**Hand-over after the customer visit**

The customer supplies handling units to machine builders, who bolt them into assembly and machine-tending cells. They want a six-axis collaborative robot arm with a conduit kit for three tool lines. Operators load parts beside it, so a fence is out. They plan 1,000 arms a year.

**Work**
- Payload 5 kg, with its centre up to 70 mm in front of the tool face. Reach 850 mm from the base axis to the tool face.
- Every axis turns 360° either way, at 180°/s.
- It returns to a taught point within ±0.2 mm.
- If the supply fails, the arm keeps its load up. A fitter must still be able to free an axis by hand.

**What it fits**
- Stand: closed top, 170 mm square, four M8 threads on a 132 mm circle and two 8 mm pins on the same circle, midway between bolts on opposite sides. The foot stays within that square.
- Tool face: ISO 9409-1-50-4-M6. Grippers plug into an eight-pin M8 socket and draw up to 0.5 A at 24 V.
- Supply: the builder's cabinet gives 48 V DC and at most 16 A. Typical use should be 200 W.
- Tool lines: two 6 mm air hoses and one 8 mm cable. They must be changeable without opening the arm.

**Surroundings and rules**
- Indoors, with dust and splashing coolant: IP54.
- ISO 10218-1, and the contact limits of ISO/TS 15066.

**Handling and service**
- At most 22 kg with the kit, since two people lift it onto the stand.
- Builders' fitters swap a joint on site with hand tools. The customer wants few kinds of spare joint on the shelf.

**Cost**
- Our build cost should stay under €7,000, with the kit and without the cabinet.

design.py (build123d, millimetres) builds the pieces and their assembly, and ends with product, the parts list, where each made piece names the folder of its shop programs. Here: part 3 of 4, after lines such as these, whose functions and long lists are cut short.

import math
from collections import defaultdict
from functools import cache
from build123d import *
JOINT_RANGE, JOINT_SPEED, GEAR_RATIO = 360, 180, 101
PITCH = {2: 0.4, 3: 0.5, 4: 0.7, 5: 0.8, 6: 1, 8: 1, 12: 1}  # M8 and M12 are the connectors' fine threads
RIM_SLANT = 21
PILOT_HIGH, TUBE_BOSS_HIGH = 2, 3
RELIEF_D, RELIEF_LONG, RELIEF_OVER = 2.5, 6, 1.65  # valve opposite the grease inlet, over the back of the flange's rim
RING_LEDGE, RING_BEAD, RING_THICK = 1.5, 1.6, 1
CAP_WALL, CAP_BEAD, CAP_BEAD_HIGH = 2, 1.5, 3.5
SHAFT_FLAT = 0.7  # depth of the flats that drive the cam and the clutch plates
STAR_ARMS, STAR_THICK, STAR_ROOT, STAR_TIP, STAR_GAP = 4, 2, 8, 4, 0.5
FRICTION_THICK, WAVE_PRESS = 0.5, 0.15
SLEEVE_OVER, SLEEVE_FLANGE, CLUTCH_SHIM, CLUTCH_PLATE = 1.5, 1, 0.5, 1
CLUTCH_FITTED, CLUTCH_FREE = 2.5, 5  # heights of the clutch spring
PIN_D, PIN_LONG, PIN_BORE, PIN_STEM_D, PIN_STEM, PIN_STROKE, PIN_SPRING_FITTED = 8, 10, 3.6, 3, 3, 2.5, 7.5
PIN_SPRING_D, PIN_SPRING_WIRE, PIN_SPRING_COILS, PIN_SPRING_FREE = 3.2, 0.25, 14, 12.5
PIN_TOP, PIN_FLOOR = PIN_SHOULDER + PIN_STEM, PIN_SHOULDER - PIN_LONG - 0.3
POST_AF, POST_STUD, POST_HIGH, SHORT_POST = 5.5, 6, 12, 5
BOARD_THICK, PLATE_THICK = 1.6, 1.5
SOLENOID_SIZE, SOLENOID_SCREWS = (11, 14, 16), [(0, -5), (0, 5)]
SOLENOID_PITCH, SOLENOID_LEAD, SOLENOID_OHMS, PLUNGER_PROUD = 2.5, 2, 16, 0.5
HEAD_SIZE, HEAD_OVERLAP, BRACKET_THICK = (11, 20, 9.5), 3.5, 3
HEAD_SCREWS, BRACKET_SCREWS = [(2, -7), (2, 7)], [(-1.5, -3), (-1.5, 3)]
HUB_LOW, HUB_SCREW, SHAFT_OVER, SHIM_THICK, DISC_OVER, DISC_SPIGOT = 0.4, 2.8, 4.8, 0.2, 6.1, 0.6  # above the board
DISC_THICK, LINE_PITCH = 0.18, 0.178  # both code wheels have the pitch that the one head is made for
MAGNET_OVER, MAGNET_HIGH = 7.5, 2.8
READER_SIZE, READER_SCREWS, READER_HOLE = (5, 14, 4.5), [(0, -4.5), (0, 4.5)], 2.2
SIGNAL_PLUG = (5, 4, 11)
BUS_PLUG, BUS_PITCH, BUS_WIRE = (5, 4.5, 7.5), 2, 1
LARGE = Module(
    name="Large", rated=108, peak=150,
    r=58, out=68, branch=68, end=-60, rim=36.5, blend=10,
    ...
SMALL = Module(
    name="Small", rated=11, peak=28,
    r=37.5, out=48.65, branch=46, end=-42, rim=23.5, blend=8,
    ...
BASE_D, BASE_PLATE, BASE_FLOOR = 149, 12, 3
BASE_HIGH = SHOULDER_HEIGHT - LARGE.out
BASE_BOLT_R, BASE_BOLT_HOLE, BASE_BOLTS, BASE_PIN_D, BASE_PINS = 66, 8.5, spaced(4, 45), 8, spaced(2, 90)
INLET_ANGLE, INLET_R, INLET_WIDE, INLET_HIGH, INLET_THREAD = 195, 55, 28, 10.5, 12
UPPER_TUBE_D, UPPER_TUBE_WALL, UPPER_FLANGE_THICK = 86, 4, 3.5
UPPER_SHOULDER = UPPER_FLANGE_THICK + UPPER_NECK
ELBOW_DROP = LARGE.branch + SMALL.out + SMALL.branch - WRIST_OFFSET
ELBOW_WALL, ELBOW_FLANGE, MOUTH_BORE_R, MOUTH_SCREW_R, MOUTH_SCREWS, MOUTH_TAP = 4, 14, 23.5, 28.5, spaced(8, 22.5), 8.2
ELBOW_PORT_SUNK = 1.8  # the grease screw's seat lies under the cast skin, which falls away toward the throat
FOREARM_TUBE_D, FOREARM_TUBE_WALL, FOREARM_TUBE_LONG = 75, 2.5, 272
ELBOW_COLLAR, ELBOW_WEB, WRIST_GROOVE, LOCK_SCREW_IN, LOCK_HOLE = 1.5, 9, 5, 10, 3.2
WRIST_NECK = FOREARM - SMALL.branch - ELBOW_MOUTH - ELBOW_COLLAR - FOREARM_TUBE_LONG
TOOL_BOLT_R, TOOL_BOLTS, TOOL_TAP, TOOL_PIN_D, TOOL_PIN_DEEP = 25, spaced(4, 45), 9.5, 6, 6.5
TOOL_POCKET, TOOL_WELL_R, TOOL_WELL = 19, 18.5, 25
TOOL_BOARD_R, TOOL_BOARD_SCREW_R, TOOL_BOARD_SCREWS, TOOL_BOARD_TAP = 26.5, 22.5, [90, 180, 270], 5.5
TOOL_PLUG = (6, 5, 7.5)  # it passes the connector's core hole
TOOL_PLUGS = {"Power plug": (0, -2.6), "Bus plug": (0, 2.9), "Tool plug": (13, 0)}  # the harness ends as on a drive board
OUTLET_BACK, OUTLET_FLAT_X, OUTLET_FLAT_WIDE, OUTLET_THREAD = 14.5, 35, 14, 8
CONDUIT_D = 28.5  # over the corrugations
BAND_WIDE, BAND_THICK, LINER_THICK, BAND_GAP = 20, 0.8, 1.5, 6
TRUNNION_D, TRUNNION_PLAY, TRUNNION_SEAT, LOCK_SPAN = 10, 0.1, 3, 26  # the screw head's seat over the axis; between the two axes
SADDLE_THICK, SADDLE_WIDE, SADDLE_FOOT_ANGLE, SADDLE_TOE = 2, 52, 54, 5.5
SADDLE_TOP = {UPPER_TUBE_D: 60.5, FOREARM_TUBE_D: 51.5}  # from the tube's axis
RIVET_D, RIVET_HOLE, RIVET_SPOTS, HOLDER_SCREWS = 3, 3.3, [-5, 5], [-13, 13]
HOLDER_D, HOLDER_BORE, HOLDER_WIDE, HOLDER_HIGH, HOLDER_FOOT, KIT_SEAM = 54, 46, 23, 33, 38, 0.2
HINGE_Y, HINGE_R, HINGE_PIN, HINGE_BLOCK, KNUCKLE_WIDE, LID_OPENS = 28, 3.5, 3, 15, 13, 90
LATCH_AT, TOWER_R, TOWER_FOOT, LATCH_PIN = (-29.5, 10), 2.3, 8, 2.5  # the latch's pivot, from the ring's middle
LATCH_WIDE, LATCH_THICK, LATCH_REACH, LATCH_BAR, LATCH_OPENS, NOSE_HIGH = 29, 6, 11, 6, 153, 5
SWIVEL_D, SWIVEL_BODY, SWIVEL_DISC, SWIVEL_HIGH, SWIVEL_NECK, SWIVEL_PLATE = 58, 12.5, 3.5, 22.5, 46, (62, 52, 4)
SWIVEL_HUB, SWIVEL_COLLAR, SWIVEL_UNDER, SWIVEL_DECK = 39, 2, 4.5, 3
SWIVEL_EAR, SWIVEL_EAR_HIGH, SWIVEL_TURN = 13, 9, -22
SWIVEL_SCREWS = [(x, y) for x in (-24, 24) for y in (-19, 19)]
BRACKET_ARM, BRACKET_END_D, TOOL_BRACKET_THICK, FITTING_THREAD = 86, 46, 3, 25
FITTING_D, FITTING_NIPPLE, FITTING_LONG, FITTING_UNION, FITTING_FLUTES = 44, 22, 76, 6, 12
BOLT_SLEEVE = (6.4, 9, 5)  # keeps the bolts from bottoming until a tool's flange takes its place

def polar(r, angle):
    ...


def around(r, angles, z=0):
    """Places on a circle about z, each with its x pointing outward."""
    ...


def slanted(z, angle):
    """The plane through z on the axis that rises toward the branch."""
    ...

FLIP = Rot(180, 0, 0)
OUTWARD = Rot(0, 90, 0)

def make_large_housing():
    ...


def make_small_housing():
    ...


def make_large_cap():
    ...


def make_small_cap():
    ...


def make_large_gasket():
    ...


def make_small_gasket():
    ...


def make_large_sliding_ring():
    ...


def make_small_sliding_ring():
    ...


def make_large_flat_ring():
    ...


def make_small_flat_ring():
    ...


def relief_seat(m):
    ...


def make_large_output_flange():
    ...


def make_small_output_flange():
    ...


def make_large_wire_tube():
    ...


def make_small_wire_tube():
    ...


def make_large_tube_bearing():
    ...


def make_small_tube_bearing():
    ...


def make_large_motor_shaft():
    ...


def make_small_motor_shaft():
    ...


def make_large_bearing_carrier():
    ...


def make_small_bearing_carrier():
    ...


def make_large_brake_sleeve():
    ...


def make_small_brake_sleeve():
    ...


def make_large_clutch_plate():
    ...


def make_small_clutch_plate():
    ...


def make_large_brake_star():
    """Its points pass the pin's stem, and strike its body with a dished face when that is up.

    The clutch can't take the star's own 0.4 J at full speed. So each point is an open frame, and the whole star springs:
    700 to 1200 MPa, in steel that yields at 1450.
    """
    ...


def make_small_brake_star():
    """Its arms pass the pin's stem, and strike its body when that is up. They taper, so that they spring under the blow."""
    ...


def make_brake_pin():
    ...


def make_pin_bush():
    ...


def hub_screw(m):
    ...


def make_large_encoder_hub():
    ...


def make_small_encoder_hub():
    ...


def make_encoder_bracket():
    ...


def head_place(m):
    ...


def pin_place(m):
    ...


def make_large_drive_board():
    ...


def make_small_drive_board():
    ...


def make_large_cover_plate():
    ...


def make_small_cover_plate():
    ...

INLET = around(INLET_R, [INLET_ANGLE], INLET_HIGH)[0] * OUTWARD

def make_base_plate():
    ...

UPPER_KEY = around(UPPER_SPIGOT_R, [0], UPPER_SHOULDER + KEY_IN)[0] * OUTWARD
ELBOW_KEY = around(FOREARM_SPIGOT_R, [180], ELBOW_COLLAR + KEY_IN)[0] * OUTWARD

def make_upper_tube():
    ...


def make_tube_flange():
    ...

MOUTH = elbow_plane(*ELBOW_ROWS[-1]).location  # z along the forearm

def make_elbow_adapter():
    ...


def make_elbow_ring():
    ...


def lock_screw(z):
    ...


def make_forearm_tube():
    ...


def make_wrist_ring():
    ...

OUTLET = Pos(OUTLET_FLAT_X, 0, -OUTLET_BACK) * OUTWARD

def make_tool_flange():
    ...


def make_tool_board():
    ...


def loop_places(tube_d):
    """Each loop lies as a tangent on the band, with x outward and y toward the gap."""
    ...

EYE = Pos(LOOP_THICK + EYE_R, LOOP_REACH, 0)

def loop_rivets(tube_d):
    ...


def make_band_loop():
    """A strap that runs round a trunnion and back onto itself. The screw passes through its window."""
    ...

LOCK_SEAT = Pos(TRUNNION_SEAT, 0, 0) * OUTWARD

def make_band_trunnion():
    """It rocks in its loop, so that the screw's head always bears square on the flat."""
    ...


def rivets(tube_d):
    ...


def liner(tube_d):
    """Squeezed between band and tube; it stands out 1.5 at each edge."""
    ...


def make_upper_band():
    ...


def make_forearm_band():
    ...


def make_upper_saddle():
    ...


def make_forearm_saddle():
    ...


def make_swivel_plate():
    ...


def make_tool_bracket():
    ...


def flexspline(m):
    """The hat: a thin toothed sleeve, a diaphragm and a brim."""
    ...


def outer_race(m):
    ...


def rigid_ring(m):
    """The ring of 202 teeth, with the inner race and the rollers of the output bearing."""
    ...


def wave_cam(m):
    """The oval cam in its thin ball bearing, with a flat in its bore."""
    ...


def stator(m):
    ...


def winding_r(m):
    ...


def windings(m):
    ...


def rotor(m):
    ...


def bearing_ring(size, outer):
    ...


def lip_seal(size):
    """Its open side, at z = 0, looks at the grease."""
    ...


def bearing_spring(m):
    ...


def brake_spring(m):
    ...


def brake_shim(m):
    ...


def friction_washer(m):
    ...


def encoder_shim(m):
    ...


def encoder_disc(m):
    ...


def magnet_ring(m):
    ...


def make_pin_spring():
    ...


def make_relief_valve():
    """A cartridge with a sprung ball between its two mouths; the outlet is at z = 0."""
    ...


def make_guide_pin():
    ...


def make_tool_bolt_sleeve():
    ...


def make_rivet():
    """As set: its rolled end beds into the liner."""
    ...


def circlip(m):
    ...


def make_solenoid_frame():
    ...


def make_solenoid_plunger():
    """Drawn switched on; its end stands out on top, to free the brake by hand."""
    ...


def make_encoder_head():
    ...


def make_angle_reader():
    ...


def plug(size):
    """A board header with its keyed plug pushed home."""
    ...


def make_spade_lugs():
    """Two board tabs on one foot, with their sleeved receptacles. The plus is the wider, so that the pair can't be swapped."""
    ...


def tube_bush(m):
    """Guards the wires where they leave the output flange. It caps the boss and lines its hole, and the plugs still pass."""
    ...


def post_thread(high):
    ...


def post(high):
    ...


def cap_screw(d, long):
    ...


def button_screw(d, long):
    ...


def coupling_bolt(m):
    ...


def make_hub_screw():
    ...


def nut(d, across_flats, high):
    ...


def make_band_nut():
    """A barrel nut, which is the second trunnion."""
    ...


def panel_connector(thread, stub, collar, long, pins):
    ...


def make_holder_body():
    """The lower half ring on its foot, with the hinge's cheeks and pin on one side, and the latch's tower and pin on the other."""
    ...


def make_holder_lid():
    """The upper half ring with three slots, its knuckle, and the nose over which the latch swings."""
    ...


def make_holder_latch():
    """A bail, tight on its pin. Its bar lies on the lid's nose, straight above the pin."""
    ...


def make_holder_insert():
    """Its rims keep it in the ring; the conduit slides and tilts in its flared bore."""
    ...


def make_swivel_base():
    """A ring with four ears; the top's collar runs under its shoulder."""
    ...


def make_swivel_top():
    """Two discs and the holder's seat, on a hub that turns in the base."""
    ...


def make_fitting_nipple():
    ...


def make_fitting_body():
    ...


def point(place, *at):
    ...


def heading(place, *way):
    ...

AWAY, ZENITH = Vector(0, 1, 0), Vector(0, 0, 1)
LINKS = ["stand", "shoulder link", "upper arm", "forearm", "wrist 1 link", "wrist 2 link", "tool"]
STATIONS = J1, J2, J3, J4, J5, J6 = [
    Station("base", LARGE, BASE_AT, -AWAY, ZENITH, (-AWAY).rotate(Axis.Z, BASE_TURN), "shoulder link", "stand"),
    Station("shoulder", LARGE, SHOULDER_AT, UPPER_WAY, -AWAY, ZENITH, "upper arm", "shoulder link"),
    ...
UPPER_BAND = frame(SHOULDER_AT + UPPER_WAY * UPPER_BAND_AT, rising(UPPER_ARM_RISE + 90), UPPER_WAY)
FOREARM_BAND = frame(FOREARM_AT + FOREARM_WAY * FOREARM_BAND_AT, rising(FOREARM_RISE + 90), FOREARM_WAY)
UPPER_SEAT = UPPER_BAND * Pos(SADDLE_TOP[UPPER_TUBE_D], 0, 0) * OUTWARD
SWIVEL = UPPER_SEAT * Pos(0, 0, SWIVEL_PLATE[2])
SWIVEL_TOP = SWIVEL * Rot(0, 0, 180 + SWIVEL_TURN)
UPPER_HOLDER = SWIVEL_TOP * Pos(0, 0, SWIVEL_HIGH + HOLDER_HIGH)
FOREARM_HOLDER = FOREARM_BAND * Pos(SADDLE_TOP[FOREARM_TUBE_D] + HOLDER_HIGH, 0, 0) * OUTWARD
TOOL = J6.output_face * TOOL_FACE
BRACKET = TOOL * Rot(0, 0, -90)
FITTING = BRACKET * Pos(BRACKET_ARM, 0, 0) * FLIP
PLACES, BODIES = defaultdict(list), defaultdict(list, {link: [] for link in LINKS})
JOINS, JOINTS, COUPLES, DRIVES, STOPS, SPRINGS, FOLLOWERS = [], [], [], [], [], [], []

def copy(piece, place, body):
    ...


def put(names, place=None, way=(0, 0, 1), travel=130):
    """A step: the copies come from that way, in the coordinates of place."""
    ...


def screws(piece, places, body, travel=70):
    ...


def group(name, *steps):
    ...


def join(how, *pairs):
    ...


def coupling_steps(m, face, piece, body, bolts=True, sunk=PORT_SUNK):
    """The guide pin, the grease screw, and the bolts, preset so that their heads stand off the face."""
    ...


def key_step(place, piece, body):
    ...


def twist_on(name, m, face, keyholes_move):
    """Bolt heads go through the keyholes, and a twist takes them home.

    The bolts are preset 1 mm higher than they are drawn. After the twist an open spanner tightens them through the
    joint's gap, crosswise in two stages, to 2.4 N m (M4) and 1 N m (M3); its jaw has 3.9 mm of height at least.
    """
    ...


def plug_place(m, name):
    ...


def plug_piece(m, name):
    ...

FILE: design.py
def module_steps(j):
    """Builds one joint module, as far as its cover plate."""
    m, at, link, below = j.m, j.place, j.link, (0, 0, -1)
    flats = at * Rot(0, 0, m.hub_screw_angle)  # the shaft's flats look that way

    def own(piece, z=0, body=link, place=at):
        return copy(f"{m.name} {piece}", place * Pos(0, 0, z), body)

    def on_output(piece, z=0):
        return own(piece, z, j.output_link, j.output)

    # Motor
    case, seal, shaft, deck = own("housing"), own("shaft seal", m.seal_z), own("motor shaft", 0, j.rotor, flats), own("bearing carrier")
    stack, magnets, rear_z = own("stator"), own("rotor", 0, j.rotor), m.rear_top - m.rear[2]
    front = [own("front bearing outer", m.front_z), own("front bearing inner", m.front_z, j.rotor)]
    rear = [own("rear bearing outer", rear_z), own("rear bearing inner", rear_z, j.rotor)]
    pin_at, head_at = at * pin_place(m), at * head_place(m)
    guide = copy("Pin bush", pin_at * Pos(0, 0, m.deck), link)
    join("press", (seal, case), (front[1], shaft), (rear[1], shaft), (guide, deck))
    join("glue", (stack, case), (magnets, shaft), (front[0], case))
    steps = [put(case), put(seal, at), put([stack, own("windings")], at),
             group(j.rotor, put(shaft), put(magnets, at), put(rear, at), put(front, at, below)), put(f"@{j.rotor}", at),
             put(own("bearing spring", m.rear_top), at), group(f"{j.name} carrier", put(deck), put(guide, at)), put(f"@{j.name} carrier", at),
             screws("Carrier screw", [at * p for p in around(m.carrier_screw_r, m.carrier_screws, m.deck)], link)]

    # Slip clutch. It goes on before the gear, while an anvil can stand under the shaft's nose and spare the bearings.
    sleeve, clip = own("brake sleeve", 0, j.rotor), own("circlip", m.clip_z, j.rotor)
    star = own("brake star", m.star_z, j.clutch, at * Rot(0, 0, m.pin_angle + 45))
    shim, clutch = own("brake shim", m.shim_z, j.rotor), own("brake spring", m.shim_z + CLUTCH_SHIM, j.rotor)
    plates = [own("clutch plate", z - CLUTCH_PLATE, j.rotor, flats) for z in (m.star_z - FRICTION_THICK, m.clip_z)]
    washers = [own("friction washer", z, j.rotor) for z in (m.star_z - FRICTION_THICK, m.star_z + STAR_THICK)]
    join("press", (sleeve, shaft))
    join("snap", (clip, shaft))
    steps += [put(c, at) for c in (sleeve, shim, clutch, plates[0], washers[0], star, washers[1], plates[1], clip)]

    # Gear and output. The two lip seals face each other across the grease.
    cam, ring = own("wave cam", 0, j.rotor, flats), on_output("rigid ring")
    flange, tube, guard = on_output("output flange"), on_output("wire tube"), on_output("tube bush", m.boss_end)
    nose_seal = copy(f"{m.name} nose seal", j.output * Pos(0, 0, m.nose_seal_z + m.nose_seal[2]) * FLIP, j.output_link)
    valve = copy("Relief valve", j.output * relief_seat(m), j.output_link)
    join("press", (cam, shaft), (nose_seal, flange), (guard, flange), (tube, flange), (valve, flange))
    steps += [put([own("flexspline"), own("outer race"), ring, cam], at, below),
              screws(f"{m.name} gear screw", [at * p * FLIP for p in around(m.gear_screw_r, m.gear_screws, m.race_face)], link),
              group(f"{j.name} output", put(flange), put(valve, j.output * relief_seat(m), travel=30), put(tube, at), put(nose_seal, at), put(guard, at, below)),
              put(f"@{j.name} output", at, below),
              screws(f"{m.name} ring screw", [j.output * p * FLIP for p in around(m.ring_screw_r, m.ring_screws, -m.out - PILOT_HIGH)], j.output_link)]

    # Brake pin on its spring, then the board with its plugs, solenoid and encoder bracket
    board, plugs = own("drive board", m.board_z), [copy(plug_piece(m, name), at * plug_place(m, name), link) for name in m.plugs]
    solenoid = [copy("Solenoid frame", pin_at * Pos(0, 0, m.board_top), link), copy("Solenoid plunger", pin_at * Pos(0, 0, m.board_top), j.brake)]
    pin, spring = copy("Brake pin", pin_at * Pos(0, 0, m.deck), j.pin), copy("Pin spring", pin_at * Pos(0, 0, m.deck + PIN_FLOOR), link)
    join("solder", *((p, board) for p in plugs))
    steps += [screws("Board post", [at * p for p in around(m.post_r, m.posts, m.deck)], link), put(spring, at), put(pin, at),
              group(f"{j.name} board", put(board), put(plugs, at), put(solenoid, at), put(copy("Encoder bracket", head_at * Pos(0, 0, m.board_top), link), at),
                    screws("Board screw", [p * Pos(*s, m.board_z) * FLIP for p, spots in ((pin_at, SOLENOID_SCREWS), (head_at, BRACKET_SCREWS)) for s in spots], link)),
              put(f"@{j.name} board", at), screws("Board post", [at * p for p in around(m.post_r, m.posts, m.board_top)], link)]

    # Encoders. The hub's screw bears on the flat, and looks over the low side of the rim. A gauge on the hub sets the head before its screws are tightened.
    hub_at = flats * Pos(0, 0, m.board_top)
    hub, disc, magnet = own("encoder hub", 0, j.rotor, hub_at), own("encoder disc", DISC_OVER, j.rotor, hub_at), on_output("magnet ring", m.board_top + MAGNET_OVER)
    join("glue", (disc, hub), (magnet, tube))  # acrylic adhesive; the ring is drawn off warm, so that hub and board can be changed
    steps += [put(own("encoder shim", m.board_top + SHAFT_OVER, j.rotor), at), put(hub, at),
              screws("Hub screw", [hub_at * hub_screw(m) * Pos(0, 0, -SHAFT_FLAT)], j.rotor, 6), put(disc, at),
              put(copy("Encoder head", head_at * Pos(0, 0, m.board_top + BRACKET_THICK), link)) | {"path": [heading(head_at, 3.8, 0, 0), heading(at, 0, 0, 40)]},
              screws("Head screw", [head_at * Pos(*s, m.board_top + BRACKET_THICK + HEAD_SIZE[2]) for s in HEAD_SCREWS], link), put(magnet, at)]

    # Cover plate. Its bearing centres it on the wire tube before the posts are tightened; the reader is plugged in afterwards.
    plate, bush, reader_at = own("cover plate", m.plate_z), own("tube bearing", m.plate_z), at * Pos(m.reader_x, 0, m.plate_z)
    join("press", (bush, plate))
    steps += [group(f"{j.name} cover", put(plate), put(bush, at, below), put(copy("Angle reader", reader_at, link), at, below),
                    screws("Board screw", [reader_at * Pos(*s, PLATE_THICK) for s in READER_SCREWS], link)), put(f"@{j.name} cover", at),
              put([copy("Board post" if high == POST_HIGH else "Short post", at * around(m.post_r, [a], m.plate_top)[0], link) for a, high in m.posts.items()], at),
              *coupling_steps(m, j.branch_face, case, link, bolts=link != "upper arm")]

    # With the flexspline held, the ring turns with the motor. The range is the axis's own; the program keeps the links apart.
    # With the kit on, the program keeps wrist 3 within 135 degrees each way, past which the conduit fitting meets the housing of wrist 2.
    # The conduit limits the other axes too
    # The plunger is held down by the solenoid's pull, only while that has current
    inner, outer = sorted((link, j.output_link), key=LINKS.index)
    axis = {"at": point(at, 0, 0, 0), "axis": heading(at, 0, 0, 1)}
    stroke = {"type": "slide", "on": link, **axis, "at": point(pin_at, 0, 0, m.deck), "range": [0, PIN_STROKE]}
    JOINTS.extend([{"name": j.name, "type": "hinge", "on": inner, "moves": outer, **axis, "range": [-JOINT_RANGE, JOINT_RANGE]},
                   {"name": j.rotor, "type": "hinge", "on": link, "moves": j.rotor, **axis},
                   {"name": j.clutch, "type": "hinge", "on": j.rotor, "moves": j.clutch, **axis, "holds_by": [washers[1], star]},
                   {"name": j.brake, "moves": j.brake, **stroke, "holds_by": solenoid},
                   {"name": j.pin, "moves": j.pin, **stroke}])
    FOLLOWERS.append({"joint": j.pin, "between": [pin, solenoid[1]], "toward": 1})
    COUPLES.append({"follows": j.rotor, "drive": j.name, "ratio": GEAR_RATIO if link == inner else -GEAR_RATIO, "between": [cam, ring], "unit": True})
    DRIVES.append({"joint": j.name, "by": [stack, magnets], "rated": m.rated, "peak": m.peak, "speed": JOINT_SPEED, "brake": True})
    STOPS.extend({"joint": j.brake, "at": end, "between": solenoid[::-1]} for end in (0, PIN_STROKE))
    foot = m.deck + PIN_FLOOR
    SPRINGS.append({"copy": spring, "from": [link, point(pin_at, 0, 0, foot)], "to": [j.pin, point(pin_at, 0, 0, foot + PIN_SPRING_FITTED)]})
    return group(f"{j.name} module", *steps)


def closing_steps(j):
    """The rings of the joint gap, then gasket and cap."""
    m, at, link = j.m, j.place, j.link
    low = m.flange_back
    # While the bolts are tightened the sliding ring is off, and the flat ring waits on the neighbour's collar, stretched by 4 per cent at most.
    return [{"put": [copy(f"{m.name} sliding ring", at * Pos(0, 0, low), link)], "in_place": "opened"},
            {"put": [copy(f"{m.name} flat ring", at * Pos(0, 0, low + RING_BEAD), link)], "in_place": "opened"},
            put(copy(f"{m.name} gasket", at * slanted(m.rim, RIM_SLANT).location, link), at, travel=50), put(copy(f"{m.name} cap", at, link), at, travel=50),
            screws("Cap screw", [at * around(m.post_r, [a], m.plate_top + high + CAP_WALL)[0] for a, high in m.posts.items()], link, 20)]


def wrist_seal_steps():
    """The same two rings close the wrist ring's groove."""
    wall = J4.branch_face * Pos(0, 0, SMALL.flange_rim + WRIST_GROOVE) * FLIP
    return [{"put": [copy(f"Small {ring} ring", wall * Pos(0, 0, z), "forearm")], "in_place": "opened"} for ring, z in (("sliding", 0), ("flat", RING_BEAD))]


def base_steps():
    at = J1.output_face * Pos(0, 0, -BASE_HIGH)
    plate, seats = copy("Base plate", at, "stand"), [at * p for p in around(BASE_BOLT_R, BASE_BOLTS, BASE_PLATE)]
    return [put(plate), screws("Supply connector", [at * INLET], "stand"), screws("Base bolt", seats, "stand"), *coupling_steps(LARGE, J1.output_face, plate, "stand")]


def upper_arm_steps(elbow_module):
    link, ends = "upper arm", (J2.branch_face, J3.branch_face)
    tube, flanges = copy("Upper tube", ends[0] * Pos(0, 0, UPPER_SHOULDER), link), [copy("Tube flange", end, link) for end in ends]
    rings = [[{"put": [copy("Tube screw", end * p, link)], "path": [heading(end, 0, 0, 20), heading(end * p, 80, 0, 0)]}
              for p in around(LARGE.bolt_r, LARGE.bolt_angles, UPPER_FLANGE_THICK)] for end in ends]
    join("glue", *((flange, tube) for flange in flanges))
    keyed = [step for name, flange, end in zip(("lower flange", "upper flange"), flanges, ends)
             for step in (group(name, put(flange), key_step(end * UPPER_KEY, flange, link)), put(f"@{name}", end, (0, 0, -1), 40))]
    return [group("upper tube", put(tube), *upper_band_steps(), *keyed),
            put("@upper tube", ends[0], travel=20), *rings[0], elbow_module, put("@elbow module", ends[0], travel=20), *rings[1]]


def forearm_steps():
    link, mouth, wrist = "forearm", J3.output_face * MOUTH, J4.branch_face
    adapter, ring = copy("Elbow adapter", J3.output_face, link), copy("Elbow ring", mouth, link)
    tube, end = copy("Forearm tube", wrist * Pos(0, 0, WRIST_NECK), link), copy("Wrist ring", wrist, link)
    join("glue", (ring, tube), (end, tube))
    return group("forearm tube", put(adapter), group("elbow ring", put(ring), key_step(mouth * ELBOW_KEY, ring, link)), put("@elbow ring", mouth),
                 screws("Mouth screw", [mouth * p for p in around(MOUTH_SCREW_R, MOUTH_SCREWS, ELBOW_WEB)], link),
                 put(tube, mouth), *forearm_band_steps(), put(end, mouth), screws("Lock screw", [wrist * lock_screw(WRIST_NECK + LOCK_SCREW_IN)], link),
                 *coupling_steps(LARGE, J3.output_face, adapter, link, sunk=ELBOW_PORT_SUNK))


def tool_steps():
    at, floor = J6.output_face, J6.output_face * Pos(0, 0, -TOOL_POCKET)
    flange, board = copy("Tool flange", at, "tool"), copy("Tool board", floor, "tool")
    plugs = [copy(piece, floor * Pos(*spot, BOARD_THICK), "tool") for piece, spot in TOOL_PLUGS.items()]
    join("solder", *((p, board) for p in plugs))
    return group("tool flange", put(flange), group("tool board", put(board), put(plugs, at)), put("@tool board", at),
                 screws("Tool board screw", [floor * p for p in around(TOOL_BOARD_SCREW_R, TOOL_BOARD_SCREWS, BOARD_THICK)], "tool"),
                 screws("Tool connector", [at * OUTLET], "tool"), *coupling_steps(SMALL, at, flange, "tool"))


def holder_step(name, at, body):
    """The holder comes closed round its insert. Its lid opens once the latch is swung down."""
    hinge, catch = f"{name} holder lid", f"{name} holder latch"
    foot, insert, lid, latch = (copy(f"Holder {piece}", at, on) for piece, on in (("body", body), ("insert", body), ("lid", hinge), ("latch", catch)))
    JOINTS.extend([{"name": catch, "type": "hinge", "on": body, "moves": catch, "at": point(at, 0, *LATCH_AT), "axis": heading(at, 1, 0, 0),
                    "range": [0, LATCH_OPENS], "holds_by": [foot, latch]},
                   {"name": hinge, "type": "hinge", "on": body, "moves": hinge, "at": point(at, 0, HINGE_Y, 0), "axis": heading(at, -1, 0, 0),
                    "range": [0, LID_OPENS], "after": {catch: LATCH_OPENS}, "holds_by": [latch, lid]}])
    STOPS.extend([*({"joint": hinge, "at": end, "between": [lid, foot]} for end in (0, LID_OPENS)),
                  {"joint": catch, "at": 0, "between": [latch, lid]}, {"joint": catch, "at": LATCH_OPENS, "between": [latch, foot]}])
    return put([foot, insert, lid, latch], at)


def band_steps(name, tube_d, at, link, top):
    """The saddle takes what stands on it and is riveted to the band, as are the loops. The band is slipped over the tube and drawn shut."""
    seat = at * Pos(SADDLE_TOP[tube_d] - SADDLE_THICK, 0, 0) * OUTWARD
    strap, rubber, loops = copy(f"{name} band", at, link), copy(f"{name} liner", at, link), loop_places(tube_d)
    join("clamp", (strap, rubber), (rubber, f"{name} tube-1"))
    eyes = [at * Pos((place * EYE).position) * Rot(0, 0, 90) for place in loops]  # x along the screw
    return [group(f"{link} band", put(copy(f"{name} saddle", at, link)), *top, screws("Holder screw", [seat * Pos(0, y, 0) * FLIP for y in HOLDER_SCREWS], link, 20),
                  put(strap, at, (-1, 0, 0)), *(put(copy("Band loop", at * place, link), at * place, (1, 0, 0), 20) for place in loops),
                  *(screws("Rivet", [at * p], link, 8) for p in rivets(tube_d) + loop_rivets(tube_d))),
            # The band passes over the liner while it is still sprung open
            {"put": [rubber], "in_place": "wound"}, put(f"@{link} band", at, travel=200),
            *(put(copy(piece, eye, link), at, travel=30) for piece, eye in zip(("Band trunnion", "Band nut"), eyes)),
            screws("Band screw", [eyes[0] * LOCK_SEAT], link, 50)]


def upper_band_steps():
    link, turning = "upper arm", "conduit swivel"
    JOINTS.append({"name": turning, "type": "hinge", "on": link, "moves": turning, "at": point(SWIVEL, 0, 0, SWIVEL_BODY), "axis": heading(SWIVEL, 0, 0, 1),
                   "holds_by": "load"})  # the conduit turns it
    swivel = group("swivel", put([copy("Swivel base", SWIVEL, link), copy("Swivel top", SWIVEL_TOP, turning)]), holder_step("upper", UPPER_HOLDER, turning),
                   screws("Holder screw", [SWIVEL_TOP * Pos(0, y, SWIVEL_HIGH - SWIVEL_DECK) * FLIP for y in HOLDER_SCREWS], turning),
                   put(copy("Swivel plate", UPPER_SEAT, link), UPPER_SEAT, (0, 0, -1)),
                   screws("Swivel screw", [UPPER_SEAT * Pos(*s) * FLIP for s in SWIVEL_SCREWS], link))
    return band_steps("Upper", UPPER_TUBE_D, UPPER_BAND, link, [swivel, put("@swivel", UPPER_SEAT)])


def forearm_band_steps():
    return band_steps("Forearm", FOREARM_TUBE_D, FOREARM_BAND, "forearm", [holder_step("forearm", FOREARM_HOLDER, "forearm")])

def bracket_steps():
    bolts = [BRACKET * p for p in around(TOOL_BOLT_R, TOOL_BOLTS, TOOL_BRACKET_THICK)]
    return [group("tool bracket", put(copy("Tool bracket", BRACKET, "tool")), put([copy(f"Fitting {part}", FITTING, "tool") for part in ("nipple", "body")], FITTING),
                  screws("Fitting nut", [FITTING * FLIP * Pos(0, 0, TOOL_BRACKET_THICK)], "tool")),
            put("@tool bracket", TOOL), screws("Tool bolt sleeve", bolts, "tool"),
            screws("Tool bolt", [p * Pos(0, 0, BOLT_SLEEVE[2]) for p in bolts], "tool")]


MODULES = [module_steps(j) for j in STATIONS]
ORDER = [
    *base_steps(),
    MODULES[0], twist_on("base module", LARGE, J1.output_face, True),
    MODULES[1], twist_on("shoulder module", LARGE, J2.output_face, True),
    *upper_arm_steps(MODULES[2]),
    forearm_steps(), twist_on("forearm tube", LARGE, J3.output_face, False),
    MODULES[3], twist_on("wrist 1 module", SMALL, J4.branch_face, False),
    MODULES[4], twist_on("wrist 2 module", SMALL, J4.output_face, False),
    MODULES[5], twist_on("wrist 3 module", SMALL, J5.output_face, False),
    tool_steps(), twist_on("tool flange", SMALL, J6.output_face, False),
    *(step for j in STATIONS for step in closing_steps(j)),
    *wrist_seal_steps(),
    *bracket_steps(),
]

# ---------------------------------------------------------------- wiring

RISE, FALL, AHEAD, BACK = (0, 0, 1), (0, 0, -1), (1, 0, 0), (-1, 0, 0)
# The four wires of the harness: plug, side of the plug, corner of the bundle, colour
HARNESS = [("power", 1, (1, -1), "red"), ("power", -1, (-1, -1), "black"), ("bus", 1, (1, 1), "white"), ("bus", -1, (-1, 1), "black")]


def laid(body, place, *run):
    return [[body, point(place, *at), heading(place, *way)] for at, way in run]


def backward(run):
    return [[body, at, [-v for v in way]] for body, at, way in run[::-1]]


def arch(a, b, r, spring):
    """A wire that rises from a, turns over above the height spring, and comes down on b."""
    start, end = Vector(*a[:2], spring), Vector(*b[:2], spring)
    way, lift = (end - start).normalized(), Vector(0, 0, r)
    top = [start + way * r + lift, end - way * r + lift] if (end - start).length > 2 * r + 1 else [(start + end) / 2 + ZENITH * (end - start).length / 2]
    return [(a, RISE), (start, RISE), *((p, way) for p in top), (end, FALL), (b, FALL)]


def bend_r(d):
    return 3.3 * d


def lane(m, corner):
    return [c * (m.wire / 2 + 0.2) for c in corner]


def pole(m, plug_name, offset, high):
    return point(plug_place(m, plug_name), offset, 0, high)


def contact(m, kind, side):
    """Where a wire enters its plug: how far beside the middle, and how high."""
    pitch, high = (m.power_pitch, m.power_plug[2]) if kind == "power" else (BUS_PITCH, BUS_PLUG[2])
    return side * pitch / 2, high


def harness_pole(m, end, kind, side):
    return pole(m, f"{end} {kind}", *contact(m, kind, side))


def tool_pole(kind, side):
    (x, y), (offset, high) = TOOL_PLUGS[f"{kind.capitalize()} plug"], contact(SMALL, kind, side)
    return (x + offset, y, BOARD_THICK + high - TOOL_POCKET)


def to_output(j, kind, side, corner):
    """From the board, over the cover plate and down the wire tube, in which the wires twist."""
    m, (x, y) = j.m, lane(j.m, corner)
    fused = j is J3 and kind == "power"
    start = pole(m, "wrist feed", side * SMALL.power_pitch / 2, SMALL.power_plug[2]) if fused else harness_pole(m, "centre", kind, side)
    over = arch(start, (x, y, m.plate_z - 4), bend_r(m.wire), m.plate_top + 0.5)
    return laid(j.link, j.place, *over) + laid(j.output_link, j.output, ((x, y, m.boss_end + 3), FALL))


def from_branch(j, kind, side, corner):
    """In through the branch and its window, up past carrier and board, and down onto the plug."""
    m, (z, y), r = j.m, lane(j.m, corner), bend_r(j.m.wire) + j.m.wire
    over = arch((m.lane_x + z, -y, r), harness_pole(m, "branch", kind, side), bend_r(m.wire), m.board_top + m.power_plug[2] + 1)
    return laid(j.link, j.place, ((m.lane_x + r, -y, z), BACK), *over)


def harness(kind, side, corner, colour):
    wire, (x, y) = (kind, side, corner), lane(LARGE, corner)
    base, r = J1.output_face * Pos(0, 0, -BASE_HIGH), bend_r(LARGE.wire) + LARGE.wire
    low = BASE_FLOOR + 4 - x
    inlet = laid("stand", base, ((-LARGE.pilot_r, y, INLET_HIGH - x), AHEAD), ((-r, y, low), AHEAD), ((x, y, low + x + r), RISE))
    adapter = laid("forearm", J3.output_face, ((x, y, -13.5), FALL), ((40, y, x - ELBOW_DROP), AHEAD))
    tool = laid("tool", J6.output_face, (tool_pole(kind, side), FALL))
    runs = [(LARGE, inlet + backward(to_output(J1, *wire))), (LARGE, to_output(J2, *wire) + from_branch(J1, *wire)),
            (LARGE, backward(from_branch(J2, *wire)) + from_branch(J3, *wire)), (SMALL, to_output(J3, *wire) + adapter + from_branch(J4, *wire)),
            (SMALL, to_output(J4, *wire) + from_branch(J5, *wire)), (SMALL, to_output(J5, *wire) + from_branch(J6, *wire)), (SMALL, to_output(J6, *wire) + tool)]
    return [{"d": m.wire if kind == "power" else BUS_WIRE, "finish": f"{colour} plastic", "through": run} for m, run in runs]


def module_leads(j):
    """The three motor phases, and the leads of both encoders and of the brake solenoid."""
    m, r = j.m, bend_r(j.m.phase_wire)
    z, leads = m.stack_z + m.stack + m.coil / 2, []
    for k, (y, colour) in enumerate(zip(m.phase_y, ("yellow", "green", "blue"))):
        over = arch((m.lane_x, y, z + r), pole(m, "motor", (k - 1) * m.motor_pitch, m.motor_plug[2]), r, m.board_top + m.motor_plug[2] + 1)
        leads.append((m.phase_wire, colour, [((math.sqrt(winding_r(m) ** 2 - y ** 2), y, z), AHEAD), ((m.lane_x - r, y, z), AHEAD), *over]))
    head = point(head_place(m), 3.5, 0, m.board_top + BRACKET_THICK + HEAD_SIZE[2])
    leads.append((1.2, "grey", arch(head, pole(m, "head", 0, SIGNAL_PLUG[2]), bend_r(1.2), head[2] + 0.5)))
    level, across, r = m.plate_z - 2.5, (0, 1, 0), bend_r(1.2)
    x, y = m.bay[0] + 3, READER_SIZE[1] / 2 + r  # the reader's lead comes up in the bay, and loops over the plate to its plug
    loop = arch((x, y, level + r), pole(m, "reader", 0, SIGNAL_PLUG[2]), r, m.plate_top + 1)
    leads.append((1.2, "grey", [((m.reader_x, y - r, level), across), ((max(m.reader_x + r, x - r), y, level), AHEAD), *loop]))
    for x in (-SOLENOID_PITCH / 2, SOLENOID_PITCH / 2):
        side = pin_place(m) * Pos(x, SOLENOID_SIZE[1] / 2, m.board_top)
        leads.append((0.6, "red", [(point(side, 0, 0, SOLENOID_LEAD), heading(side, *across)), (point(side, 0, SOLENOID_LEAD, 0), FALL)]))
    return [{"d": d, "finish": f"{colour} plastic", "through": laid(j.link, j.place, *run)} for d, colour, run in leads]


def conduit():
    """From the floor behind the base, through both holders, to the end fitting."""
    world, ring = Location(), (0, 0, 0)  # the middle of a holder
    return [{"d": CONDUIT_D, "finish": "black corrugated plastic", "through": [
        *laid("stand", world, ((-100, 260, CONDUIT_D / 2), (0.15, -1, 0)), ((-84, 80, 20), (0, -1, 0.15))),
        *laid("upper arm", world, ((-126, -78, 104), (-0.5, -0.55, 0.75))),
        *laid("conduit swivel", UPPER_HOLDER, (ring, (1, 0, 0.18))),
        *laid("upper arm", world, ((-311, -100, 448), (-0.22, 0.25, 1)), ((-162, -40, 585), (1, 0.2, -0.02))),
        *laid("forearm", FOREARM_HOLDER, (ring, BACK)),
        *laid("forearm", world, ((305, -10, 396), (1, 0, -0.2))),
        *laid("tool", world, ((407, -48, 411), (0.45, -0.9, 0.05))),
        *laid("tool", FITTING, ((0, 0, FITTING_LONG), FALL), ((0, 0, FITTING_NIPPLE + 10), FALL))]}]


def tool_lines():
    """Two air hoses and a cable, where they leave the fitting: diameter, colour, place in the fitting, free end and its way."""
    lines = [(6, "#1488d8", (-5, 0), (-24, 4, -68), (-0.5, 0.2, -1)), (8, "white", (3.5, -3), (1, 3, -66), (0.05, 0.1, -1)), (6, "#0f8fa8", (2, 5), (1, 22, -70), (0.15, 0.35, -1))]
    return [{"d": d, "finish": f"{colour} plastic", "through": laid("tool", FITTING, ((*at, FITTING_NIPPLE + 10), FALL), ((*at, -10), FALL), (end, way))} for d, colour, at, end, way in lines]


# ---------------------------------------------------------------- list of pieces


def made(name, material, finish, **more):
    return {name: {"folder": name.lower().replace(" ", "_"), "material": material, "finish": finish, **more}}


def bought(name, sold_as, material, finish, grams, **more):
    return {name: {"bought": sold_as, "material": material, "finish": finish, "grams": grams, **more}}


def thread(d, start, end, male=False, pitch=None):
    return {"male": male, "d": d, "pitch": pitch or PITCH[d], "from": list(start), "to": list(end)}


BAR, BRIGHT, CAST_GREY, CAP_GREEN, STAINLESS = "aluminium 6061-T6", "aluminium", "#8b8b8d paint", "#0a9648 plastic", "stainless steel 304"


def module_pieces(m, gear, motor, bearings, grams, preload):
    n, (bore, outside, _) = m.name, m.rear
    entries = [
        made(f"{n} housing", "aluminium A380", CAST_GREY), made(f"{n} cap", "PC-ABS", CAP_GREEN), made(f"{n} gasket", "foam", "black rubber"),
        made(f"{n} sliding ring", "PTFE", "white plastic", flexible=True), made(f"{n} flat ring", "rubber NBR", "black rubber"),
        *(made(f"{n} {piece}", BAR, BRIGHT) for piece in ("output flange", "wire tube", "bearing carrier", "encoder hub")),
        made(f"{n} motor shaft", "alloy steel 42CrMo4", "steel"), made(f"{n} brake sleeve", "steel C45", "steel"), made(f"{n} brake star", m.star_steel, "steel"),
        made(f"{n} drive board", "FR4", "green"), made(f"{n} cover plate", "aluminium 5052-H32", BRIGHT),
        made(f"{n} clutch plate", "spring steel", "steel"), made(f"{n} tube bearing", "acetal (POM)", "black plastic"),
        bought(f"{n} flexspline", gear, "alloy steel", "bright steel", grams["flexspline"]),
        bought(f"{n} outer race", gear, "bearing steel", "grey steel", grams["race"]),
        bought(f"{n} rigid ring", gear, "bearing steel", "steel", grams["ring"],
               threads=[thread(m.bolt, (*polar(m.ring_screw_r, a), m.gear_face), (*polar(m.ring_screw_r, a), m.gear_face + m.ring_wide)) for a in m.ring_screws]),
        bought(f"{n} wave cam", gear, "bearing steel", "bright steel", grams["cam"]),
        bought(f"{n} stator", motor, "laminated silicon steel", "steel", grams["stator"]),
        bought(f"{n} windings", motor, "copper, potted", "copper", grams["windings"]),
        bought(f"{n} rotor", motor, "steel ring with neodymium magnets", "nickel", grams["rotor"]),
        *({f"{n} {end} bearing {ring}": {"bought": f"BEARING {number}"}} for end, number in zip(("front", "rear"), bearings) for ring in ("outer", "inner")),
        *(bought(f"{n} {piece}", "rotary shaft seal {} x {} x {}, type G, nbr".format(*size), "rubber NBR", "black rubber", 1.3) for piece, size in (("shaft seal", m.seal), ("nose seal", m.nose_seal))),
        bought(f"{n} bearing spring", f"wave spring washer for a bore of {outside}, {preload}", "spring steel", "bright steel", 0.4, flexible=True),
        bought(f"{n} brake spring", f"crest-to-crest wave spring {bore + 0.6} x {m.clutch_d - 1}, 3 turns, free height {CLUTCH_FREE}, {m.clutch_newtons} N at {CLUTCH_FITTED}",
               "stainless spring steel", "stainless steel", grams["spring"]),
        bought(f"{n} brake shim", f"shim ring {bore} x {m.clutch_d} x {CLUTCH_SHIM}", "steel", "steel", round((m.clutch_d ** 2 - bore ** 2) / 325, 1)),
        bought(f"{n} friction washer", f"friction washer {bore} x {m.clutch_d} x {FRICTION_THICK}, dry, friction 0.2", "sintered bronze", "bronze", round((m.clutch_d ** 2 - bore ** 2) / 370, 1)),
        bought(f"{n} circlip", f"shaft circlip DIN 471 {bore} x {m.clip[1]}, groove {m.clip[0]} x {m.clip[1] + 0.1:.1f}", "spring steel", "blackened spring steel", 1, flexible=True),
        bought(f"{n} tube bush", f"push-on rubber end bush for a tube of {2 * m.boss_r:g}, bore {m.bush_bore:g}", "rubber NBR", "black rubber", 0.4),
        bought(f"{n} encoder shim", f"shim ring {m.tube[0] + 1.5} x {bore - 0.5} x {SHIM_THICK}", "steel", "steel", 0.1),
        bought(f"{n} encoder disc", f"optical code wheel {2 * m.disc_r}, bore {m.disc_bore}, {m.lines} lines of pitch {LINE_PITCH}, photoplotted on film {DISC_THICK}, to 100 C",
               "PET", "clear", grams["disc"]),
        bought(f"{n} magnet ring", f"magnetic encoder ring {2 * m.magnet_r}, two tracks, on a steel hub, bore {m.journal}", "bonded ferrite", "dark grey plastic", 2),
        bought(f"{n} motor plug", f"3-pole header and keyed plug, pitch {m.motor_pitch}, {20 if m is LARGE else 8} A", "PA6", "#e8e2c8 plastic", 1.5),
        bought(f"{n} coupling bolt", f"hexagon bolt with captive washer ISO 10644 M{m.bolt}x{m.bolt_long}, A2-80", "stainless steel", "stainless steel", grams["bolt"],
               threads=[thread(m.bolt, (0, 0, 0), (0, 0, m.washer[1] - m.bolt_long), male=True)]),
        {f"{n} gear screw": {"bought": f"ISO4762 M{m.bolt}x{m.gear_screw_long}"}, f"{n} ring screw": {"bought": f"ISO4762 M{m.bolt}x{m.ring_screw_long}"}},
    ]
    return entries


# The pin spring (0.11 N/mm) pushes with 0.28 N when the pin is up and 0.55 N when it is down; pin and plunger weigh 0.05 N.
# With its coil at 110 C the solenoid still starts with 0.44 N and holds 2.2 N.
SOLENOID = "push solenoid 12 V, {} ohms, frame {} x {} x {}, stroke {}, holds 3.8 N at 1.4 W, starts with 0.8 N at 9 W".format(SOLENOID_OHMS, *SOLENOID_SIZE, PIN_STROKE)
HOLDER_NAME = "hinged conduit holder with bail latch and sliding insert, size 23, brass M5 inserts"
SWIVEL_NAME = "swivel base for a conduit holder, brass M5 inserts"
FITTING_NAME = "conduit end fitting, size 23, M25 x 1.5"
PIECES = [
    *module_pieces(LARGE, "strain wave reducer, hat unit 25 with crossed roller bearing, 100 to 1, 67 N m at 2000 rpm, average 108, peak 157, momentary 284",
                   "frameless torque motor 70 x 20, bore 40, 1.4 N m, 48 V, wound to order for 3100 rpm at 11.9 A, leads at the side",
                   (6805, 6804), dict(flexspline=125, race=510, ring=515, cam=160, stator=179, windings=116, rotor=122, disc=0.6, bolt=2.4, spring=6.6), "free height 3, 50 N"),
    *module_pieces(SMALL, "strain wave reducer, hat unit 14 with crossed roller bearing, 100 to 1, 7.8 N m at 2000 rpm, average 11, peak 28, momentary 54",
                   "frameless torque motor 50 x 14, bore 26, 0.42 N m, 48 V, 3800 rpm, leads at the side",
                   (6803, 6802), dict(flexspline=40, race=283, ring=52, cam=35, stator=69, windings=43, rotor=49, disc=0.14, bolt=0.9, spring=1.3), "free height 2, 45 N"),
    *(made(name, BAR, BRIGHT) for name in ("Base plate", "Tube flange", "Elbow ring", "Wrist ring", "Tool flange", "Upper tube", "Forearm tube")),
    made("Elbow adapter", "aluminium A356", CAST_GREY), made("Brake pin", "alloy steel 42CrMo4", "steel"), made("Encoder bracket", "aluminium 5052-H32", "black anodised aluminium"),
    made("Pin bush", "phosphor bronze", "bronze"), made("Tool board", "FR4", "green"),
    *(made(name, STAINLESS, "stainless steel") for name in ("Upper saddle", "Forearm saddle", "Band loop", "Band trunnion", "Swivel plate", "Tool bracket")),
    *(made(name, STAINLESS, "polished stainless steel", flexible=True) for name in ("Upper band", "Forearm band")),
    *(bought(f"{name} liner", f"EPDM clamp liner for a band of 20, {round(math.pi * d - 10)} long", "rubber EPDM", "black rubber", 11) for name, d in (("Upper", UPPER_TUBE_D), ("Forearm", FOREARM_TUBE_D))),
    bought("Solenoid frame", SOLENOID, "zinc steel", "zinc steel", 12, threads=[thread(2, (*s, 0), (*s, 3)) for s in SOLENOID_SCREWS]),
    bought("Solenoid plunger", SOLENOID, "nickel-plated steel", "steel", 1.3),
    bought("Pin spring", f"compression spring, wire {PIN_SPRING_WIRE}, outside {PIN_SPRING_D}, {PIN_SPRING_COILS} active coils, free length {PIN_SPRING_FREE}", "spring steel", "steel", 0.06),
    bought("Relief valve", f"press-in check valve {RELIEF_D} x {RELIEF_LONG}, opens at 0.14 bar", "stainless steel", "stainless steel", 0.15),
    bought("Encoder head", f"optical incremental encoder head for a line pitch of {LINE_PITCH}, 3.3 V", "PBT", "#3a2a26 plastic", 3),
    bought("Angle reader", "magnetic encoder reader, absolute, 3.3 V", "PBT", "black plastic", 1, threads=[thread(2, (*s, 0), (*s, -3.5)) for s in READER_SCREWS]),
    bought("Spade lugs", "pair of board tabs, plus 6.3 and minus 4.8, with insulated spade receptacles, 20 A", "brass", "red plastic", 1.5),
    bought("Power plug", "2-pole header and keyed plug, pitch 2.5, 8 A", "PA6", "white plastic", 0.5),
    bought("Bus plug", "2-pole header and keyed plug, pitch 2", "PA6", "#4c9a2a plastic", 0.3),
    bought("Encoder plug", "6-pole header and keyed plug, pitch 1.5", "PA6", "white plastic", 0.4),
    bought("Tool plug", "8-pole header and keyed plug, pitch 1.5", "PA6", "white plastic", 0.5),
    *(bought(name, f"male-female hexagon standoff M3 x {high} + 6, 5.5 across flats, brass", "brass", "nickel", round(0.2 * high + 0.2, 1),
             threads=[thread(3, (0, 0, -0.75), (0, 0, -POST_STUD), male=True), thread(3, (0, 0, high), (0, 0, high - post_thread(high)))])
      for name, high in (("Board post", POST_HIGH), ("Short post", SHORT_POST))),
    bought("Supply connector", "circular connector M12 L, 4 pins, panel, 63 V, 16 A", "nickel-plated brass", "nickel", 14, threads=[thread(INLET_THREAD, (0, 0, 0), (0, 0, -9), male=True)]),
    bought("Tool connector", "circular connector M8 A, 8 pins, panel, 30 V, 1.5 A", "nickel-plated brass", "nickel", 4, threads=[thread(OUTLET_THREAD, (0, 0, 0), (0, 0, -7), male=True)]),
    bought("Holder body", HOLDER_NAME, "PA6", "black plastic", 26, threads=[thread(5, (0, y, -HOLDER_HIGH), (0, y, 10 - HOLDER_HIGH)) for y in HOLDER_SCREWS]),
    bought("Holder lid", HOLDER_NAME, "PA6", "black plastic", 12), bought("Holder latch", HOLDER_NAME, "PA6", "black plastic", 2),
    bought("Holder insert", HOLDER_NAME, "PA6", "black plastic", 22),
    bought("Swivel base", SWIVEL_NAME, "PA6", "black plastic", 24, threads=[thread(5, (*s, 0), (*s, SWIVEL_EAR_HIGH)) for s in SWIVEL_SCREWS]),
    bought("Swivel top", SWIVEL_NAME, "PA6", "black plastic", 36),
    bought("Band nut", f"barrel nut M5, {TRUNNION_D} x {BAND_WIDE}, thread in the middle, A2", "stainless steel", "stainless steel", 11,
           threads=[thread(5, (TRUNNION_D / 2, 0, 0), (-TRUNNION_D / 2, 0, 0))]),
    bought("Fitting nipple", FITTING_NAME, "nickel-plated brass", "nickel", 95, threads=[thread(FITTING_THREAD, (0, 0, 0), (0, 0, -10), male=True, pitch=1.5)]),
    bought("Fitting body", FITTING_NAME, "PA6", "black plastic", 42),
    bought("Fitting nut", "lock nut M25 x 1.5 for conduit fittings", "nickel-plated brass", "nickel", 15, threads=[thread(FITTING_THREAD, (0, 0, 0), (0, 0, 5), pitch=1.5)]),
    bought("Base bolt", "button head screw M8, 10.9, length to suit the stand", "steel", "zinc steel", 8, hosted=True,
           threads=[thread(8, (0, 0, 0), (0, 0, -BASE_PLATE), male=True, pitch=1.25)]),
    bought("Tool bolt sleeve", "spacer sleeve {} x {} x {}".format(*BOLT_SLEEVE), "steel", "zinc steel", 1),
    bought("Rivet", "semi-tubular rivet 3 x 5, stainless", "stainless steel", "stainless steel", 0.3, set=True),
    {name: {"bought": sold_as, "finish": "stainless steel"} for name, sold_as in {
        "Carrier screw": "ISO4762 M3x12", "Board screw": "ISO4762 M2x4", "Head screw": "ISO4762 M2x12", "Hub screw": "ISO4026 M3x4", "Guide pin": "ISO2338 3x8",
        "Grease screw": "ISO4762 M3x4", "Cap screw": "ISO7380 M3x5", "Lock screw": "ISO7380 M3x6", "Tube screw": "ISO4762 M4x12", "Tool board screw": "ISO7380 M3x6",
        "Mouth screw": "ISO4762 M4x16", "Band screw": "ISO4762 M5x35", "Holder screw": "ISO7380 M5x10", "Swivel screw": "ISO7380 M5x12", "Tool bolt": "ISO4762 M6x16"}.items()},
]


def copies(name, piece):
    return [place * piece for place in PLACES[name]]


if __name__ == "__main__":
    assembly = Compound(children=[
        *copies("Base plate", make_base_plate()),  # Base plate
        *copies("Large housing", make_large_housing()),  # Large housing
        *copies("Large cap", make_large_cap()),  # Large cap
        *copies("Large gasket", make_large_gasket()),  # Large gasket
        *copies("Large sliding ring", make_large_sliding_ring()),  # Large sliding ring
        *copies("Large flat ring", make_large_flat_ring()),  # Large flat ring
        *copies("Large output flange", make_large_output_flange()),  # Large output flange
        *copies("Large wire tube", make_large_wire_tube()),  # Large wire tube
        *copies("Large motor shaft", make_large_motor_shaft()),  # Large motor shaft
        *copies("Large bearing carrier", make_large_bearing_carrier()),  # Large bearing carrier
        *copies("Large brake sleeve", make_large_brake_sleeve()),  # Large brake sleeve
        *copies("Large brake star", make_large_brake_star()),  # Large brake star
        *copies("Large clutch plate", make_large_clutch_plate()),  # Large clutch plate
        *copies("Large tube bearing", make_large_tube_bearing()),  # Large tube bearing
        *copies("Large encoder hub", make_large_encoder_hub()),  # Large encoder hub
        *copies("Large drive board", make_large_drive_board()),  # Large drive board
        *copies("Large cover plate", make_large_cover_plate()),  # Large cover plate
        *copies("Large flexspline", flexspline(LARGE)),  # Large flexspline
        *copies("Large outer race", outer_race(LARGE)),  # Large outer race
        *copies("Large rigid ring", rigid_ring(LARGE)),  # Large rigid ring
        *copies("Large wave cam", wave_cam(LARGE)),  # Large wave cam
        *copies("Large stator", stator(LARGE)),  # Large stator
        *copies("Large windings", windings(LARGE)),  # Large windings
        *copies("Large rotor", rotor(LARGE)),  # Large rotor
        *copies("Large circlip", circlip(LARGE)),  # Large circlip
        *copies("Large coupling bolt", coupling_bolt(LARGE)),  # Large coupling bolt
        *copies("Large bearing spring", bearing_spring(LARGE)),  # Large bearing spring
        *copies("Large brake spring", brake_spring(LARGE)),  # Large brake spring
        *copies("Large brake shim", brake_shim(LARGE)),  # Large brake shim
        *copies("Large friction washer", friction_washer(LARGE)),  # Large friction washer
        *copies("Large tube bush", tube_bush(LARGE)),  # Large tube bush
        *copies("Large encoder shim", encoder_shim(LARGE)),  # Large encoder shim
        *copies("Large encoder disc", encoder_disc(LARGE)),  # Large encoder disc
        *copies("Large magnet ring", magnet_ring(LARGE)),  # Large magnet ring
        *copies("Large front bearing outer", bearing_ring(LARGE.front, outer=True)),  # Large front bearing outer
        *copies("Large front bearing inner", bearing_ring(LARGE.front, outer=False)),  # Large front bearing inner
        *copies("Large rear bearing outer", bearing_ring(LARGE.rear, outer=True)),  # Large rear bearing outer
        *copies("Large rear bearing inner", bearing_ring(LARGE.rear, outer=False)),  # Large rear bearing inner
        *copies("Large shaft seal", lip_seal(LARGE.seal)),  # Large shaft seal
        *copies("Large nose seal", lip_seal(LARGE.nose_seal)),  # Large nose seal
        *copies("Large motor plug", plug(LARGE.motor_plug)),  # Large motor plug
        *copies("Large gear screw", cap_screw(LARGE.bolt, LARGE.gear_screw_long)),  # Large gear screw
        *copies("Large ring screw", cap_screw(LARGE.bolt, LARGE.ring_screw_long)),  # Large ring screw
        *copies("Small housing", make_small_housing()),  # Small housing
        *copies("Small cap", make_small_cap()),  # Small cap
        *copies("Small gasket", make_small_gasket()),  # Small gasket
        *copies("Small sliding ring", make_small_sliding_ring()),  # Small sliding ring
        *copies("Small flat ring", make_small_flat_ring()),  # Small flat ring
        *copies("Small output flange", make_small_output_flange()),  # Small output flange
        *copies("Small wire tube", make_small_wire_tube()),  # Small wire tube
        *copies("Small motor shaft", make_small_motor_shaft()),  # Small motor shaft
        *copies("Small bearing carrier", make_small_bearing_carrier()),  # Small bearing carrier
        *copies("Small brake sleeve", make_small_brake_sleeve()),  # Small brake sleeve
        *copies("Small brake star", make_small_brake_star()),  # Small brake star
        *copies("Small clutch plate", make_small_clutch_plate()),  # Small clutch plate
        *copies("Small tube bearing", make_small_tube_bearing()),  # Small tube bearing
        *copies("Small encoder hub", make_small_encoder_hub()),  # Small encoder hub
        *copies("Small drive board", make_small_drive_board()),  # Small drive board
        *copies("Small cover plate", make_small_cover_plate()),  # Small cover plate
        *copies("Small flexspline", flexspline(SMALL)),  # Small flexspline
        *copies("Small outer race", outer_race(SMALL)),  # Small outer race
        *copies("Small rigid ring", rigid_ring(SMALL)),  # Small rigid ring
        *copies("Small wave cam", wave_cam(SMALL)),  # Small wave cam
        *copies("Small stator", stator(SMALL)),  # Small stator
        *copies("Small windings", windings(SMALL)),  # Small windings
        *copies("Small rotor", rotor(SMALL)),  # Small rotor
        *copies("Small circlip", circlip(SMALL)),  # Small circlip
        *copies("Small coupling bolt", coupling_bolt(SMALL)),  # Small coupling bolt
        *copies("Small bearing spring", bearing_spring(SMALL)),  # Small bearing spring
        *copies("Small brake spring", brake_spring(SMALL)),  # Small brake spring
        *copies("Small brake shim", brake_shim(SMALL)),  # Small brake shim
        *copies("Small friction washer", friction_washer(SMALL)),  # Small friction washer
        *copies("Small tube bush", tube_bush(SMALL)),  # Small tube bush
        *copies("Small encoder shim", encoder_shim(SMALL)),  # Small encoder shim
        *copies("Small encoder disc", encoder_disc(SMALL)),  # Small encoder disc
        *copies("Small magnet ring", magnet_ring(SMALL)),  # Small magnet ring
        *copies("Small front bearing outer", bearing_ring(SMALL.front, outer=True)),  # Small front bearing outer
        *copies("Small front bearing inner", bearing_ring(SMALL.front, outer=False)),  # Small front bearing inner
        *copies("Small rear bearing outer", bearing_ring(SMALL.rear, outer=True)),  # Small rear bearing outer
        *copies("Small rear bearing inner", bearing_ring(SMALL.rear, outer=False)),  # Small rear bearing inner
        *copies("Small shaft seal", lip_seal(SMALL.seal)),  # Small shaft seal
        *copies("Small nose seal", lip_seal(SMALL.nose_seal)),  # Small nose seal
        *copies("Small motor plug", plug(SMALL.motor_plug)),  # Small motor plug
        *copies("Small gear screw", cap_screw(SMALL.bolt, SMALL.gear_screw_long)),  # Small gear screw
        *copies("Small ring screw", cap_screw(SMALL.bolt, SMALL.ring_screw_long)),  # Small ring screw
        *copies("Upper tube", make_upper_tube()),  # Upper tube
        *copies("Tube flange", make_tube_flange()),  # Tube flange
        *copies("Elbow adapter", make_elbow_adapter()),  # Elbow adapter
        *copies("Elbow ring", make_elbow_ring()),  # Elbow ring
        *copies("Forearm tube", make_forearm_tube()),  # Forearm tube
        *copies("Wrist ring", make_wrist_ring()),  # Wrist ring
        *copies("Tool flange", make_tool_flange()),  # Tool flange
        *copies("Tool board", make_tool_board()),  # Tool board
        *copies("Brake pin", make_brake_pin()),  # Brake pin
        *copies("Pin bush", make_pin_bush()),  # Pin bush
        *copies("Encoder bracket", make_encoder_bracket()),  # Encoder bracket
        *copies("Upper band", make_upper_band()),  # Upper band
        *copies("Forearm band", make_forearm_band()),  # Forearm band
        *copies("Upper saddle", make_upper_saddle()),  # Upper saddle
        *copies("Forearm saddle", make_forearm_saddle()),  # Forearm saddle
        *copies("Swivel plate", make_swivel_plate()),  # Swivel plate
        *copies("Tool bracket", make_tool_bracket()),  # Tool bracket
        *copies("Solenoid frame", make_solenoid_frame()),  # Solenoid frame
        *copies("Solenoid plunger", make_solenoid_plunger()),  # Solenoid plunger
        *copies("Pin spring", make_pin_spring()),  # Pin spring
        *copies("Relief valve", make_relief_valve()),  # Relief valve
        *copies("Encoder head", make_encoder_head()),  # Encoder head
        *copies("Angle reader", make_angle_reader()),  # Angle reader
        *copies("Spade lugs", make_spade_lugs()),  # Spade lugs
        *copies("Holder body", make_holder_body()),  # Holder body
        *copies("Holder lid", make_holder_lid()),  # Holder lid
        *copies("Holder latch", make_holder_latch()),  # Holder latch
        *copies("Holder insert", make_holder_insert()),  # Holder insert
        *copies("Swivel base", make_swivel_base()),  # Swivel base
        *copies("Swivel top", make_swivel_top()),  # Swivel top
        *copies("Fitting nipple", make_fitting_nipple()),  # Fitting nipple
        *copies("Fitting body", make_fitting_body()),  # Fitting body
        *copies("Tool bolt sleeve", make_tool_bolt_sleeve()),  # Tool bolt sleeve
        *copies("Rivet", make_rivet()),  # Rivet
        *copies("Hub screw", make_hub_screw()),  # Hub screw
        *copies("Guide pin", make_guide_pin()),  # Guide pin
        *copies("Upper liner", liner(UPPER_TUBE_D)),  # Upper liner
        *copies("Forearm liner", liner(FOREARM_TUBE_D)),  # Forearm liner
        *copies("Power plug", plug(SMALL.power_plug)),  # Power plug
        *copies("Bus plug", plug(BUS_PLUG)),  # Bus plug
        *copies("Encoder plug", plug(SIGNAL_PLUG)),  # Encoder plug
        *copies("Tool plug", plug(TOOL_PLUG)),  # Tool plug
        *copies("Board post", post(POST_HIGH)),  # Board post
        *copies("Short post", post(SHORT_POST)),  # Short post
        *copies("Supply connector", panel_connector(INLET_THREAD, 9, 16, 15, 4)),  # Supply connector
        *copies("Tool connector", panel_connector(OUTLET_THREAD, 7, 10, 9, 8)),  # Tool connector
        *copies("Fitting nut", nut(FITTING_THREAD, 32, 5)),  # Fitting nut
        *copies("Band loop", make_band_loop()),  # Band loop
        *copies("Band trunnion", make_band_trunnion()),  # Band trunnion
        *copies("Band nut", make_band_nut()),  # Band nut
        *copies("Carrier screw", cap_screw(3, 12)),  # Carrier screw
        *copies("Board screw", cap_screw(2, 4)),  # Board screw
        *copies("Head screw", cap_screw(2, 12)),  # Head screw
        *copies("Grease screw", cap_screw(3, 4)),  # Grease screw
        *copies("Tube screw", cap_screw(4, 12)),  # Tube screw
        *copies("Mouth screw", cap_screw(4, 16)),  # Mouth screw
        *copies("Band screw", cap_screw(5, 35)),  # Band screw
        *copies("Swivel screw", button_screw(5, 12)),  # Swivel screw
        *copies("Tool bolt", cap_screw(6, 16)),  # Tool bolt
        *copies("Cap screw", button_screw(3, 5)),  # Cap screw
        *copies("Lock screw", button_screw(3, 6)),  # Lock screw
        *copies("Tool board screw", button_screw(3, 6)),  # Tool board screw
        *copies("Holder screw", button_screw(5, 10)),  # Holder screw
        *copies("Base bolt", button_screw(8, BASE_PLATE)),  # Base bolt
    ])

    product = {
        "name": "Six-axis collaborative robot arm, 5 kg, with conduit kit",
        "yearly": 1000,
        "pieces": {name: entry for entries in PIECES for name, entry in entries.items()},
        "bodies": BODIES,
        "joins": JOINS,
        "joints": JOINTS,
        "stops": STOPS,
        "couples": COUPLES,
        "springs": SPRINGS,
        "followers": FOLLOWERS,
        "drives": DRIVES,
        "tools": [{"on": "Tool flange-1", "at": point(TOOL, 0, 0, 0), "payload_kg": 5}],
